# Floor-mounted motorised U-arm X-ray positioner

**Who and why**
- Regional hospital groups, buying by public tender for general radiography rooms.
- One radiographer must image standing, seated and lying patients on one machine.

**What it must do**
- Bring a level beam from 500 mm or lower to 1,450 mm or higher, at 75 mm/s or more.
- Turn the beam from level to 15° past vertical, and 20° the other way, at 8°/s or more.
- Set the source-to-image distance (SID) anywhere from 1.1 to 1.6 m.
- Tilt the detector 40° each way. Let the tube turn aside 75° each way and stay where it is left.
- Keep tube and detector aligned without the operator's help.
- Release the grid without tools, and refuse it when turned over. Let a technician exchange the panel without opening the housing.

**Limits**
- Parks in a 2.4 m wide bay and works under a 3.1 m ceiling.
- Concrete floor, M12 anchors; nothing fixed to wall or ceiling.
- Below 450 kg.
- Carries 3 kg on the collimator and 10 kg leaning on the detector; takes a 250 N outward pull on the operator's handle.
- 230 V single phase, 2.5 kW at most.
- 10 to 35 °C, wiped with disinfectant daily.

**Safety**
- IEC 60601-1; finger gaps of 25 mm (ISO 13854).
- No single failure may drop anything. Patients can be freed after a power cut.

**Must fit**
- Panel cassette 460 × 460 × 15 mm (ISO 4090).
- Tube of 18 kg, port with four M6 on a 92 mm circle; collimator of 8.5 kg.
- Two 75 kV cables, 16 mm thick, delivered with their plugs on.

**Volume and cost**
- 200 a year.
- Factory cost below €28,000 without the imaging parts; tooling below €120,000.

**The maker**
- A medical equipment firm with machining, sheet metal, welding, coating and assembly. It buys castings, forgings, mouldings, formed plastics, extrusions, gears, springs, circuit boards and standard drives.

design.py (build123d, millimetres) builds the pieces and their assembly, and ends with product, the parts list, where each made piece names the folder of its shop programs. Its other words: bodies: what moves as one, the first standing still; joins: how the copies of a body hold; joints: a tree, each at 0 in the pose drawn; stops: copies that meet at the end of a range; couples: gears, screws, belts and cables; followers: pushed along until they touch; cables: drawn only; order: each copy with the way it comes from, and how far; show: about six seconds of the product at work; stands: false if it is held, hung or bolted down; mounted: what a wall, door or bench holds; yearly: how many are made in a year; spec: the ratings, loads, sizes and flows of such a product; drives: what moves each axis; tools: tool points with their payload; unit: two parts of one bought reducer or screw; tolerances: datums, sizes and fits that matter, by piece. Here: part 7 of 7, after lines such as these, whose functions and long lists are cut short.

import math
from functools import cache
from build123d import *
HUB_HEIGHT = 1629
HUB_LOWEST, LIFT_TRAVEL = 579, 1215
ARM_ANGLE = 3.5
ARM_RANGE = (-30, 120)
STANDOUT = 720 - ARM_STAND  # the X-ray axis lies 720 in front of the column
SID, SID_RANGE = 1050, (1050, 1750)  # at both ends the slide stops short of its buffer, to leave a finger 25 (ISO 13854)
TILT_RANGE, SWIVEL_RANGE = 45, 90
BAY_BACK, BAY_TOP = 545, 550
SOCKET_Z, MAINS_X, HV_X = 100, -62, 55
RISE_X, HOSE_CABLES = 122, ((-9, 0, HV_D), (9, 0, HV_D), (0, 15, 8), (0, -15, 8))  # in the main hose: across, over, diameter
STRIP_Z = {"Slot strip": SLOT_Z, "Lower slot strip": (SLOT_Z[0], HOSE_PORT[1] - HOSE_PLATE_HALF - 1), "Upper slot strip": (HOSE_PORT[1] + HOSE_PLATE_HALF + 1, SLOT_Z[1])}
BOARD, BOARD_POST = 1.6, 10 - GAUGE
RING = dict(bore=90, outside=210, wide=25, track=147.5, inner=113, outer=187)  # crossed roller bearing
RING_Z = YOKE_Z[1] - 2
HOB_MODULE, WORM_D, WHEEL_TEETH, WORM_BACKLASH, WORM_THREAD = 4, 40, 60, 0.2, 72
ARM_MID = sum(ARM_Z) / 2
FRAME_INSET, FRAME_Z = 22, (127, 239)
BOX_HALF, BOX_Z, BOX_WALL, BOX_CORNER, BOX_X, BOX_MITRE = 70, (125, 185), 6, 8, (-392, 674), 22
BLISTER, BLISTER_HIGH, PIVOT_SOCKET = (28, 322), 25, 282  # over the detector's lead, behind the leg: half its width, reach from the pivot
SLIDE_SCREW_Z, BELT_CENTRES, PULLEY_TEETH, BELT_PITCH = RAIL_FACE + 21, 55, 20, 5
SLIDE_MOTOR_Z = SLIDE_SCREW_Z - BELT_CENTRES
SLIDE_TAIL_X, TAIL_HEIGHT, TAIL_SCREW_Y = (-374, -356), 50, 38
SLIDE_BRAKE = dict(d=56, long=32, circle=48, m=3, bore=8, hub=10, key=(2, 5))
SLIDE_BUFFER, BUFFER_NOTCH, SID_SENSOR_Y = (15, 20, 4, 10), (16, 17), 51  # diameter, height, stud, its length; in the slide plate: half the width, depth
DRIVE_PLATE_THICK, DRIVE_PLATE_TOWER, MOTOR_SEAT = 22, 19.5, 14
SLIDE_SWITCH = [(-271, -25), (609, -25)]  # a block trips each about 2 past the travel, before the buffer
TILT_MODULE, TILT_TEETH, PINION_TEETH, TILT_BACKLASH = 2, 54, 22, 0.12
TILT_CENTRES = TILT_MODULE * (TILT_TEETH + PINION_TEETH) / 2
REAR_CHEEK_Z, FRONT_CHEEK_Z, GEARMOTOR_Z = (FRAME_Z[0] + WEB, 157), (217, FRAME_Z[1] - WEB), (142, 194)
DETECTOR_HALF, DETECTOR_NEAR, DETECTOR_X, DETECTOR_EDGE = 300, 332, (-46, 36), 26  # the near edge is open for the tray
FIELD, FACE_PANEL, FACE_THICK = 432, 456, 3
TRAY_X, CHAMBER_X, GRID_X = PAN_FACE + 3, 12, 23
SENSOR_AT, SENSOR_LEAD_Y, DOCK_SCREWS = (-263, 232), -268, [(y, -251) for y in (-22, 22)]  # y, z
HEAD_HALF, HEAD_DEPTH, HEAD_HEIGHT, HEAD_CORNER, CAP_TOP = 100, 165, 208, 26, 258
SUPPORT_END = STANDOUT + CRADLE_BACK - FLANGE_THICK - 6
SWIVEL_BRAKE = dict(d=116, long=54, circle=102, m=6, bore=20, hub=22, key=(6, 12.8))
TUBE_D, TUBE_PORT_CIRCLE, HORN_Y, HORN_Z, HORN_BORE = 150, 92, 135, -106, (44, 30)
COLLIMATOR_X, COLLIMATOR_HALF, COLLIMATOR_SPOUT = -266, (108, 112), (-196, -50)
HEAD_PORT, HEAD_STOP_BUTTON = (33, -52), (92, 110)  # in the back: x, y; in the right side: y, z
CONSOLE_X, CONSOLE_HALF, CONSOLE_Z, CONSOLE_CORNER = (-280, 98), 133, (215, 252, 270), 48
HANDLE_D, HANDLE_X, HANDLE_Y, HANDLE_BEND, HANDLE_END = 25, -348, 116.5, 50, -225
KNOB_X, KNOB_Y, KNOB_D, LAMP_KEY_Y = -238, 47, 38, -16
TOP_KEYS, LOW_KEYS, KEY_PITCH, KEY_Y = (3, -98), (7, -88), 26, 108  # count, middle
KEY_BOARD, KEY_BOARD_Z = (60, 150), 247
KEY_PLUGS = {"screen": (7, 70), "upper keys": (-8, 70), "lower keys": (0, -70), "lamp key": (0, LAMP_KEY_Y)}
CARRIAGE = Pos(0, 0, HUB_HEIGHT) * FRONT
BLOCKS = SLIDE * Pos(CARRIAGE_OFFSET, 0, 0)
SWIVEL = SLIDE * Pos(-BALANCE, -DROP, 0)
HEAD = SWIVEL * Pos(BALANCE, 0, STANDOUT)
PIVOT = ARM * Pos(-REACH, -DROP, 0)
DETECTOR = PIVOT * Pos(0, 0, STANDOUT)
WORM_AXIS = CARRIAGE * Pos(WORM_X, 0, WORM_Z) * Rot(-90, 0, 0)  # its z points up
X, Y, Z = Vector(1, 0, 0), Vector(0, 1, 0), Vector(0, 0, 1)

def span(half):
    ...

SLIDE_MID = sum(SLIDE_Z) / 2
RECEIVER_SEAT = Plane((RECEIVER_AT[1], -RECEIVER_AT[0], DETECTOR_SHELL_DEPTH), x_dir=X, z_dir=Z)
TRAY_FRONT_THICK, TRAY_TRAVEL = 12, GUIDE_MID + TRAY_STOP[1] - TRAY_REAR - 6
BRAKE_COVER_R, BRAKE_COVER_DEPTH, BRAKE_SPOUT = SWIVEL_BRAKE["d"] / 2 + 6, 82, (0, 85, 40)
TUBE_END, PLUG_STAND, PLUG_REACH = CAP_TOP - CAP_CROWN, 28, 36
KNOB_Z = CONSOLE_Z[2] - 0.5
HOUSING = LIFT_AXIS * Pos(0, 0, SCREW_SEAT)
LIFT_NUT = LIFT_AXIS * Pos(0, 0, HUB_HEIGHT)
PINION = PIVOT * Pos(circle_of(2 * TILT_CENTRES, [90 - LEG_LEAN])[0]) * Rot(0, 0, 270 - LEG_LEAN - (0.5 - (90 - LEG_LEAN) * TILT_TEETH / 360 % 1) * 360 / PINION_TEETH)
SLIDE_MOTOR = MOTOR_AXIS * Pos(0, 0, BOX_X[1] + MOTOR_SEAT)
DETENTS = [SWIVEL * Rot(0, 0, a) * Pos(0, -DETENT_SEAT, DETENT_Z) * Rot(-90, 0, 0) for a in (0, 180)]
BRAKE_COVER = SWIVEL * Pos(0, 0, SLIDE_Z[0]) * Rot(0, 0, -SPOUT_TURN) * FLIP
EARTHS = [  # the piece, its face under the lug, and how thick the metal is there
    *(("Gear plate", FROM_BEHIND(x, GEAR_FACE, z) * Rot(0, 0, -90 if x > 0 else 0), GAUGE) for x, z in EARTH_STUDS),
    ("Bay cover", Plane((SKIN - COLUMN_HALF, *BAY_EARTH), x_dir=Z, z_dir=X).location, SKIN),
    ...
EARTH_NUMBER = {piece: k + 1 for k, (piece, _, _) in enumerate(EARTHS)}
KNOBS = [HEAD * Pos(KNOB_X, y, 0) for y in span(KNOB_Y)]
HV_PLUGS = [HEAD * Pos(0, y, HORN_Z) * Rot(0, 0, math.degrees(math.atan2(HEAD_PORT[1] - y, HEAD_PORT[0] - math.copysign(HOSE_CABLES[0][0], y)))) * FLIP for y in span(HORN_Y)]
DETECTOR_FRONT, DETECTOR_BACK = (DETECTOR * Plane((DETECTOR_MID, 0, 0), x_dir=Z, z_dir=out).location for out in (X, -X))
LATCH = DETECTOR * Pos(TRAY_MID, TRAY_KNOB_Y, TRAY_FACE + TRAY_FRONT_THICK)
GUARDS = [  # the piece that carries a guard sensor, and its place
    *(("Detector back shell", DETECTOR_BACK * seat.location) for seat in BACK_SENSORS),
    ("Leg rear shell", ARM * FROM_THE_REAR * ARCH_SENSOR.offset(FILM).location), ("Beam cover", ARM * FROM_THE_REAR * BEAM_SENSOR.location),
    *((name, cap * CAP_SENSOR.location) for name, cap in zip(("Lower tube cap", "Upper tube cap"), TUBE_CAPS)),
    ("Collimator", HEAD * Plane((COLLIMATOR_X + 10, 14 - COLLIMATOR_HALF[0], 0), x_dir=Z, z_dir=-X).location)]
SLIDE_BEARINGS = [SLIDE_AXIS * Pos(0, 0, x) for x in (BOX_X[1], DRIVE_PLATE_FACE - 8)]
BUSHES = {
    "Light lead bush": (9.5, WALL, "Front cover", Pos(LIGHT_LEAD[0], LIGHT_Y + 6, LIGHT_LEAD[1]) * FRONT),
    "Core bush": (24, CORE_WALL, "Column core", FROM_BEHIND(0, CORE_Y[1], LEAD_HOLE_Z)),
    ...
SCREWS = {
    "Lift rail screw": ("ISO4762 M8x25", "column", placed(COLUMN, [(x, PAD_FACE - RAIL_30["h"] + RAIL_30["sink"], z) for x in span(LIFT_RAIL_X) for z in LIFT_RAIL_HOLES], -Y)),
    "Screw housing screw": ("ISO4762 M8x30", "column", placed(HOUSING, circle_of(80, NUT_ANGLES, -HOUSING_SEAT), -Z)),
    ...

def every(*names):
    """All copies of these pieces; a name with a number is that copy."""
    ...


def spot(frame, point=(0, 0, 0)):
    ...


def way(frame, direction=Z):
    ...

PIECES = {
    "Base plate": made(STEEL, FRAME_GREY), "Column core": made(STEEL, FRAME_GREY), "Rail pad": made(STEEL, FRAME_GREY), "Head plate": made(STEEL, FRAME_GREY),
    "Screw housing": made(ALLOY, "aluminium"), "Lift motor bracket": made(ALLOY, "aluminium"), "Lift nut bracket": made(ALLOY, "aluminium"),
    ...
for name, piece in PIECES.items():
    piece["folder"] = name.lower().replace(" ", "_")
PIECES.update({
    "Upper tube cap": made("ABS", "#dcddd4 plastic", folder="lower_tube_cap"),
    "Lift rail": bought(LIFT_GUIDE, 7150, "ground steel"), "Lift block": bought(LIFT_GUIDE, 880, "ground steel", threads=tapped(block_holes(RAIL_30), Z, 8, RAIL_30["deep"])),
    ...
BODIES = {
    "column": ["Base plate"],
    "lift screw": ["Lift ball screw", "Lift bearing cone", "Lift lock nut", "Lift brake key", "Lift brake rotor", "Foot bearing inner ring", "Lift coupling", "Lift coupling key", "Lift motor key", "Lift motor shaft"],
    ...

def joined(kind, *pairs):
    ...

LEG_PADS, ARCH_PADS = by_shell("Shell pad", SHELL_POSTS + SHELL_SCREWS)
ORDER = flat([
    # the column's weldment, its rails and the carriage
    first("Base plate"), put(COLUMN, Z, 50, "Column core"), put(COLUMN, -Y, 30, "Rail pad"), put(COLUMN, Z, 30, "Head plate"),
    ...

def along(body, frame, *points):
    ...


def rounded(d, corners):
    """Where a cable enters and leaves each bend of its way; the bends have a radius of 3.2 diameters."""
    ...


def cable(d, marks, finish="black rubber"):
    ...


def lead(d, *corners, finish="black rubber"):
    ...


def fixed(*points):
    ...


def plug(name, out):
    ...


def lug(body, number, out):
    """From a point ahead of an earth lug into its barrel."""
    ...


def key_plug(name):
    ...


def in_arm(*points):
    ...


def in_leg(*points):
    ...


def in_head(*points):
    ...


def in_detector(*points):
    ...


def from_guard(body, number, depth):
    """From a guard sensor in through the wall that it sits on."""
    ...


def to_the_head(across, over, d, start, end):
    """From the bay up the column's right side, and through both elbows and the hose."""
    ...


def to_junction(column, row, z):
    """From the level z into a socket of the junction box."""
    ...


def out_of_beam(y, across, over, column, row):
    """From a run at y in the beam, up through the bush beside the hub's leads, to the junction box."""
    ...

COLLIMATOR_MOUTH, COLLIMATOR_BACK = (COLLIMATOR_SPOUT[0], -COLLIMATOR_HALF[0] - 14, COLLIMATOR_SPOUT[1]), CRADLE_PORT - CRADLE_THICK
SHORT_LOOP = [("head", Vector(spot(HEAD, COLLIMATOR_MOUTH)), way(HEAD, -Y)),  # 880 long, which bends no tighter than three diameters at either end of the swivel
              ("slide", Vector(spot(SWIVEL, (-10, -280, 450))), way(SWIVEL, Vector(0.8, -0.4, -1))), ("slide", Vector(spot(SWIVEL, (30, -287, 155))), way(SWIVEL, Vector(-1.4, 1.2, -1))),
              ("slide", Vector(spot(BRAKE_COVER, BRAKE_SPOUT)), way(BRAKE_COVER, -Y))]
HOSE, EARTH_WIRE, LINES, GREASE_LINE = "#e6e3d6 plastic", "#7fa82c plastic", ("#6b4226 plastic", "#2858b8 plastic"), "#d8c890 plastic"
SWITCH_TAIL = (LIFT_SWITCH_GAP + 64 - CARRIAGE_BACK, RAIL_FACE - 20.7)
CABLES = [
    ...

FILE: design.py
    # the arm
    lead(7, in_arm((BOX_X[1] + MOTOR_SEAT - 200, 0, SLIDE_MOTOR_Z), (464, 0, SLIDE_MOTOR_Z), (445, -48, SLIDE_MOTOR_Z)), out_of_beam(-48, 4, 0, 0.6, -1.3)),
    lead(7, to_junction(-1.8, 1.3, 168)[::-1], in_arm((-400, 290, 168), (-600, 312, 168), (-1200, 312, 168)), in_leg((22, 400, 168), (22, 320, 168), (0, 285, 168), (0, TILT_CENTRES + 177, 168))),
    lead(6, to_junction(-1.8, 0, 151)[::-1], in_arm((-410, 290, 151), (-600, 312, 151), (-1200, 312, 151)), in_leg((22, 400, 151), (22, 325, 151), (0, PIVOT_SOCKET, 151), (0, PIVOT_SOCKET, FRAME_Z[0] + 4))),
    lead(3, in_arm((*SLIDE_SWITCH[0], SWITCH_TAIL[1]), (*SLIDE_SWITCH[0], 142), (-304, -18, 142)), out_of_beam(5, -4, -6, 0.6, 0)),
    lead(3, in_arm((*SLIDE_SWITCH[1], SWITCH_TAIL[1]), (SLIDE_SWITCH[1][0], SLIDE_SWITCH[1][1] - 1, 140), (580, -32, 142), (540, -57, 148)), out_of_beam(-57, 3, -7, 0.6, 0.7)),
    lead(3, lug("arm", EARTH_NUMBER["Beam"], 50)[::-1], in_arm((-335, 0, 145)), out_of_beam(25, -6.5, -3, 0.6, 1.4), finish=EARTH_WIRE),
    lead(3, in_arm((-390, 0, SLIDE_SCREW_Z - SLIDE_BRAKE["d"] / 2), (-390, 0, 156)), out_of_beam(10, -7, 1, -0.4, -1.3)),
    lead(3, in_arm((SLIDE_TAIL_X[1] - 40, SID_SENSOR_Y, SLIDE_MID), (-424, SID_SENSOR_Y, SLIDE_MID), (-424, 42, 160)), out_of_beam(42, -5, 5, -0.4, -0.5)),
    lead(2, from_guard("arm", 4, 9), in_arm((-840, 275, 158), (-556, 275, 158), (-524, 250, 158), (-424, 26, 148)), out_of_beam(32, -0.5, -7.5, -0.4, 0.3)),
    lead(2, from_guard("arm", 5, 6.6), in_arm((-368, -72.2, 158), (-374, -6, 162)), out_of_beam(-6, 0, 7, -0.4, 1.1)),
    lead(6, in_leg((0, PIVOT_SOCKET - 49, FRAME_Z[0] - 9), (0, 205, FRAME_Z[0] - 9), (0, 160, 105), (0, 0, 105)), along("detector", PIVOT, (0, 0, STANDOUT - 261))),
    # the detector
    lead(3, in_detector((0, 32, -251), (0, 60, -251), (CHAMBER_X, 60, -251))),
    lead(3, in_detector((0, -32, -251), (0, -110, -251), (6, -200, -275), (12, SENSOR_LEAD_Y, -275), (12, SENSOR_LEAD_Y, SENSOR_AT[1]), (DETECTOR_X[1], SENSOR_LEAD_Y, SENSOR_AT[1]))),
    lead(2, along("detector", DETECTOR_FRONT * RECEIVER_SEAT.location, (0, 0, 0), (0, 0, -18)), in_detector((18, -272, -270), (10, -200, -279), (4, -110, -255), (4, -32, -255))),
    *(lead(2, from_guard("detector", number, 16), in_detector((-30, side * 190, -270), (-6, side * 130, -270), (-6, side * 110, -256), (-6, side * 32, -256))) for number, side in ((1, -1), (2, 1))),
    lead(2, from_guard("detector", 3, 22), in_detector((-8, -274, -270), (-8, -200, -276), (-10, -110, -248), (-10, -32, -248))),
    # the head
    *(to_the_head(across, over, d, fixed((HV_X + across, BAY_BACK + 1, SOCKET_Z), (HV_X + across, 480 + across, SOCKET_Z), (143, 480 + across, 210 - across), (143, 370 + across, 290 - across)),
                  along("head", plug_seat, (PLUG_REACH, 0, PLUG_STAND))) for (across, over, d), plug_seat in zip(HOSE_CABLES, HV_PLUGS)),
    to_the_head(*HOSE_CABLES[2], plug("head", 480) + fixed((82, 480, 420), (142, 480, 380), (138, 380, 380), (RISE_X - 15, 330, 460)), in_head((-35, -56, -98), (-55, -56, -66), (COLLIMATOR_BACK, -56, -66))),
    to_the_head(*HOSE_CABLES[3], fixed((HV_X, BAY_BACK + 1, SOCKET_Z + 15), (HV_X, 514, SOCKET_Z + 15), (150, 514, 280), (150, 390, 330)), in_head((HEAD_PORT[0], HEAD_PORT[1] - 15, -math.sqrt(TUBE_D ** 2 / 4 - HEAD_PORT[0] ** 2)))),
    lead(3, lug("head", EARTH_NUMBER["Tube hose plate"], 36)[::-1], in_head((58, 0, -120), (58, 0, -52)), finish=EARTH_WIRE),
    lead(6, in_head((COLLIMATOR_BACK, -58, -64), (-55, -58, -64), (-30, -80, -96), (88, -80, -96), (88, -58, 92), (0, 0, 92), (0, 0, CONSOLE_Z[2] - 28))),
    lead(4, in_head((COLLIMATOR_BACK, -52, -62), (-58, -52, -62), (-30, -88, -96), (92, -88, -96), (92, -70, 86), (40, 40, 100), (40, *HEAD_STOP_BUTTON), (HEAD_HALF - 42, *HEAD_STOP_BUTTON))),
    lead(2, from_guard("head", 6, 20), in_head((-86, -190, 70), (-86, -130, -50), (-70, -100, -63), (-70, -61, -63), (COLLIMATOR_BACK, -61, -63))),
    lead(2, from_guard("head", 7, 20), in_head((-62, 200, -70), (-72, 90, -68), (-72, -52, -70), (COLLIMATOR_BACK, -52, -70))),
    cable(4, SHORT_LOOP + [("slide", Vector(spot(BRAKE_COVER, (0, SWIVEL_BRAKE["d"] / 2, BRAKE_SPOUT[2]))), way(BRAKE_COVER, -Y))]),
    cable(4, SHORT_LOOP[:3] + rounded(4, along("slide", BRAKE_COVER, (0, BRAKE_SPOUT[1], 60), (0, 20, 60)))),
    lead(3, in_head((-150, 60, CONSOLE_Z[2] - 28), (-150, 60, 226), (KNOB_X + KEY_PLUGS["screen"][0], 91, 226)), key_plug("screen")),
    lead(1.5, in_head((TOP_KEYS[1], KEY_Y, CONSOLE_Z[2] - 1), (TOP_KEYS[1], KEY_Y, 257), (-130, 98, 257), (-210, 98, 257)), key_plug("upper keys")),
    lead(1.5, in_head((LOW_KEYS[1], -KEY_Y, CONSOLE_Z[2] - 1), (LOW_KEYS[1], -KEY_Y, 257), (-130, -98, 257), (-210, -98, 257)), key_plug("lower keys")),
    lead(1.5, in_head((KNOB_X, LAMP_KEY_Y, CONSOLE_Z[2] - 1.5), (KNOB_X, LAMP_KEY_Y, KEY_BOARD_Z + BOARD))),
]


def joint(name, kind, on, moves, frame, direction=Z, **more):
    return {"name": name, "type": kind, "on": on, "moves": moves, "at": spot(frame), "axis": way(frame, direction), **more}


product = {
    "name": "Motorized U-arm X-ray positioner",
    "yearly": 200,
    "pieces": PIECES,
    "bodies": {body: every(*names, *(name for name, (_, on, _) in SCREWS.items() if on == body)) for body, names in BODIES.items()},
    "joins": [
        *joined("weld", ("Column core", "Base plate"), ("Rail pad", "Column core"), ("Head plate", "Column core"), ("Arch foot", "Beam"), ("Beam end lug", "Beam"), ("Detector spine", "Root plate"),  # fillet welds, MAG
                ("Slide rail pad", "Beam"), ("Loop handle", "Handle plate"), ("Handle stub", "Handle plate"), ("Outer web", "Arch foot"), ("Inner web", "Arch foot"),
                *((plate, other) for plate in ("Arch back plate", "Arch front plate") for other in ("Arch foot", "Outer web", "Inner web"))),
        *joined("press", ("Cover dowel", "Base plate"), ("Rotation stop pin", "Wheel hub"), ("Tilt stop pin", "Tilt wheel"), ("Swivel stop pin", "Tube support"), ("Swivel stop finger", "Swivel shaft"),
                ("Foot bearing inner ring", "Lift ball screw"), ("Tail bearing inner ring", "Slide ball screw"), ("Tilt pinion", "Tilt motor shaft"),
                ("Front swivel bearing outer ring", "Tube support"), ("Worm bearing cone", "Worm"), ("Worm housing dowel", "Yoke"), ("Board post", "Gear plate"),
                ("Latch pin", "Tray knob"), ("Housing dowel", "Head plate"), ("Cap plug", "Column cap"), *zip(every("Cable grip"), every("Hose elbow")), *zip(every("Drive plate dowel"), every("Beam end lug")),
                *zip(every("Earth stud"), (piece for piece, _, _ in EARTHS)), *((name, seat) for name, (_, _, seat, _) in BUSHES.items())),
        *joined("press", ("Gear plate rivet nut", "Gear plate"), ("Socket plate rivet nut", "Socket plate"), ("Drive back rivet nut", "Drive back"), ("Arch rivet nut", "Arch back plate"),
                *((nut_copy, f"Detector spine-{k // 5 + 1}") for k, nut_copy in enumerate(every("Spine rivet nut")))),  # rivet nuts are upset behind the sheet with a setting tool
        *joined("clamp", ("Lift coupling", "Lift ball screw"), ("Lift coupling", "Lift motor shaft"), ("Worm coupling", "Worm"), ("Worm coupling", "Rotation motor shaft"), ("Swivel encoder rotor", "Swivel shaft")),
        *joined("glue", ("Light strip", "Front cover"), ("Upper light strip", "Upper front cover"), ("Seam dowel", "Front cover"), *((name, "Rear cover") for name in STRIP_Z),
                ("Shell post", "Arch front shell"), ("Pivot boss", "Tilt shaft"), ("Beam slot strip", "Beam cover"),
                *((pad, "Arch rear shell") for pad in ARCH_PADS), *((pad, "Leg rear shell") for pad in LEG_PADS),
                ("Tray buffer", "Panel tray"), ("Lamp key", "Console front"), *zip(every("Guard sensor"), (piece for piece, _ in GUARDS)),
                ("Lead backstop", "Detector pan"), ("Guide tape", "Detector front shell"), *zip(every("Detector guide"), every("Guide tape")),
                ("Detector face", "Detector front shell"), ("Collision sensor", "Detector front shell"), ("Remote receiver", "Detector front shell"),
                ("Screen tape", "Console front"), ("Touchscreen", "Screen tape"), ("Upper key strip", "Console front"), ("Lower key strip", "Console front")),  # elastic polyurethane, or their own adhesive
        *joined("solder", ("Knob encoder", "Key board")),
    ],
    "joints": [
        joint("lift", "slide", "column", "carriage", LIFT_NUT, range=[HUB_LOWEST - HUB_HEIGHT, HUB_LOWEST + LIFT_TRAVEL - HUB_HEIGHT]),
        joint("lift screw", "hinge", "column", "lift screw", HOUSING),
        joint("rotation", "hinge", "carriage", "arm", CARRIAGE * Pos(0, 0, RING_Z + RING["wide"] / 2), range=[a - ARM_ANGLE for a in ARM_RANGE]),
        joint("worm", "hinge", "carriage", "worm", WORM_AXIS),
        joint("sid", "slide", "arm", "slide", BLOCKS * Pos(0, 0, SLIDE_SCREW_Z), X, range=[s - SID for s in SID_RANGE]),
        joint("slide screw", "hinge", "arm", "slide screw", SLIDE_BEARINGS[0]),
        joint("slide motor", "hinge", "arm", "slide motor", SLIDE_MOTOR),
        joint("tilt", "hinge", "arm", "detector", PIVOT * Pos(0, 0, ARM_MID), range=list(span(TILT_RANGE))),
        joint("pinion", "hinge", "arm", "pinion", PINION * Pos(0, 0, GEARMOTOR_Z[1])),
        joint("swivel", "hinge", "slide", "head", SWIVEL * Pos(0, 0, SUPPORT_END - 8), range=list(span(SWIVEL_RANGE)), holds_by=["Swivel brake rotor-1", "Swivel brake-1"]),
        *(joint(name, "slide", "slide", name, detent, range=[-2.6, 0.1]) for name, detent in zip(("lower detent", "upper detent"), DETENTS)),
        # Tray and grid run level in every pose. The latch keeps the tray in, and the catch's magnet the grid.
        joint("tray", "slide", "detector", "tray", DETECTOR, range=[0, TRAY_TRAVEL], after={"latch": 90}),
        joint("latch", "hinge", "tray", "latch", LATCH, holds_by=["Latch spring-1", "Panel tray-1"]),
        joint("grid", "slide", "detector", "grid", DETECTOR * Pos(GRID_X, 0, 0), range=[0, 572], comes_out=True),
        joint("lower knob", "hinge", "head", "lower knob", KNOBS[0] * Pos(0, 0, KNOB_Z)),
        joint("upper knob", "hinge", "head", "upper knob", KNOBS[1] * Pos(0, 0, KNOB_Z)),
    ],
    "stops": [
        {"joint": "swivel", "at": -SWIVEL_RANGE, "between": ["Swivel stop finger-1", "Swivel stop pin-1"]},
        {"joint": "swivel", "at": SWIVEL_RANGE, "between": ["Swivel stop finger-1", "Swivel stop pin-2"]},
        {"joint": "tray", "at": 0, "between": ["Panel tray-1", "Slot plate-1"]},
        {"joint": "tray", "at": TRAY_TRAVEL, "between": ["Tray buffer-1", "Tray stop screw, thread lock-1"]},
        {"joint": "grid", "at": 0, "between": ["Grid-1", "Grid catch-1"]},
    ],
    "couples": [
        {"follows": "lift screw", "drive": "lift", "ratio": -36, "between": ["Lift ball screw-1", "Lift ball nut-1"], "unit": True},
        {"follows": "worm", "drive": "rotation", "ratio": WHEEL_TEETH, "between": ["Worm-1", "Worm wheel-1"]},
        {"follows": "slide screw", "drive": "sid", "ratio": -72, "between": ["Slide ball screw-1", "Slide ball nut-1"], "unit": True},
        {"follows": "slide motor", "drive": "slide screw", "between": ["Pulley-1", "Pulley-2"], "belt": "Slide belt-1"},
        {"follows": "pinion", "drive": "tilt", "ratio": -TILT_TEETH / PINION_TEETH, "between": ["Tilt pinion-1", "Tilt wheel-1"]},
    ],
    "followers": [{"joint": name, "between": [ball, "Swivel shaft-1"], "toward": 1} for name, ball in zip(("lower detent", "upper detent"), every("Detent ball"))],
    "drives": [
        {"joint": "lift", "by": ["Lift motor-1", "Lift motor shaft-1"], "rated": 3300, "peak": 8000, "speed": 86, "brake": True},
        {"joint": "rotation", "by": ["Rotation motor-1", "Rotation motor shaft-1"], "rated": 900, "peak": 1400, "speed": 10, "brake": True},
        {"joint": "sid", "by": ["Slide motor-1", "Slide motor shaft-1"], "rated": 950, "peak": 1500, "speed": 80, "brake": True},
        {"joint": "tilt", "by": ["Tilt motor-1", "Tilt motor shaft-1"], "rated": 60, "peak": 110, "speed": 6, "brake": True},
    ],
    # The tube, the collimator and the panel are drawn with their masses. The payloads are what is hung on besides: a filter or cone, and a patient's leaning arms.
    "tools": [{"on": "Collimator-1", "at": spot(HEAD, (COLLIMATOR_X + 14, 0, 0)), "payload_kg": 3}, {"on": "Detector face-1", "at": spot(DETECTOR, (DETECTOR_X[1] + FACE_THICK, 0, 0)), "payload_kg": 10}],
    "cables": CABLES,
    "order": ORDER,
    "show": [
        {"move": {"sid": 700, "lift": -250}, "seconds": 1.3},
        {"light": True, "seconds": 0.4},
        {"move": {"rotation": 90 - ARM_ANGLE, "sid": 50, "lift": 140}, "seconds": 1.8},
        {"move": {"rotation": 55, "tilt": 30, "swivel": -20}, "seconds": 1.2},
        {"move": {"rotation": 0, "tilt": 0, "swivel": 0, "sid": 0, "lift": 0}, "seconds": 1.6},
    ],
    "tolerances": {"together": [["Worm housing", "Yoke"], ["Slide drive plate", "Beam end lug"], ["Screw housing", "Head plate"]]},
    "stands": False,
    "mounted": ["Base plate-1"],
    "spec": {
        "grams": 360000,
        "volts": 230, "watts": 2500,
        "loads": [{"on": "Loop handle-1", "newtons": 250, "way": way(HEAD, Z), "at": spot(HEAD, (HANDLE_X, 0, CONSOLE_Z[1]))}],  # a hand's full pull
    },
}
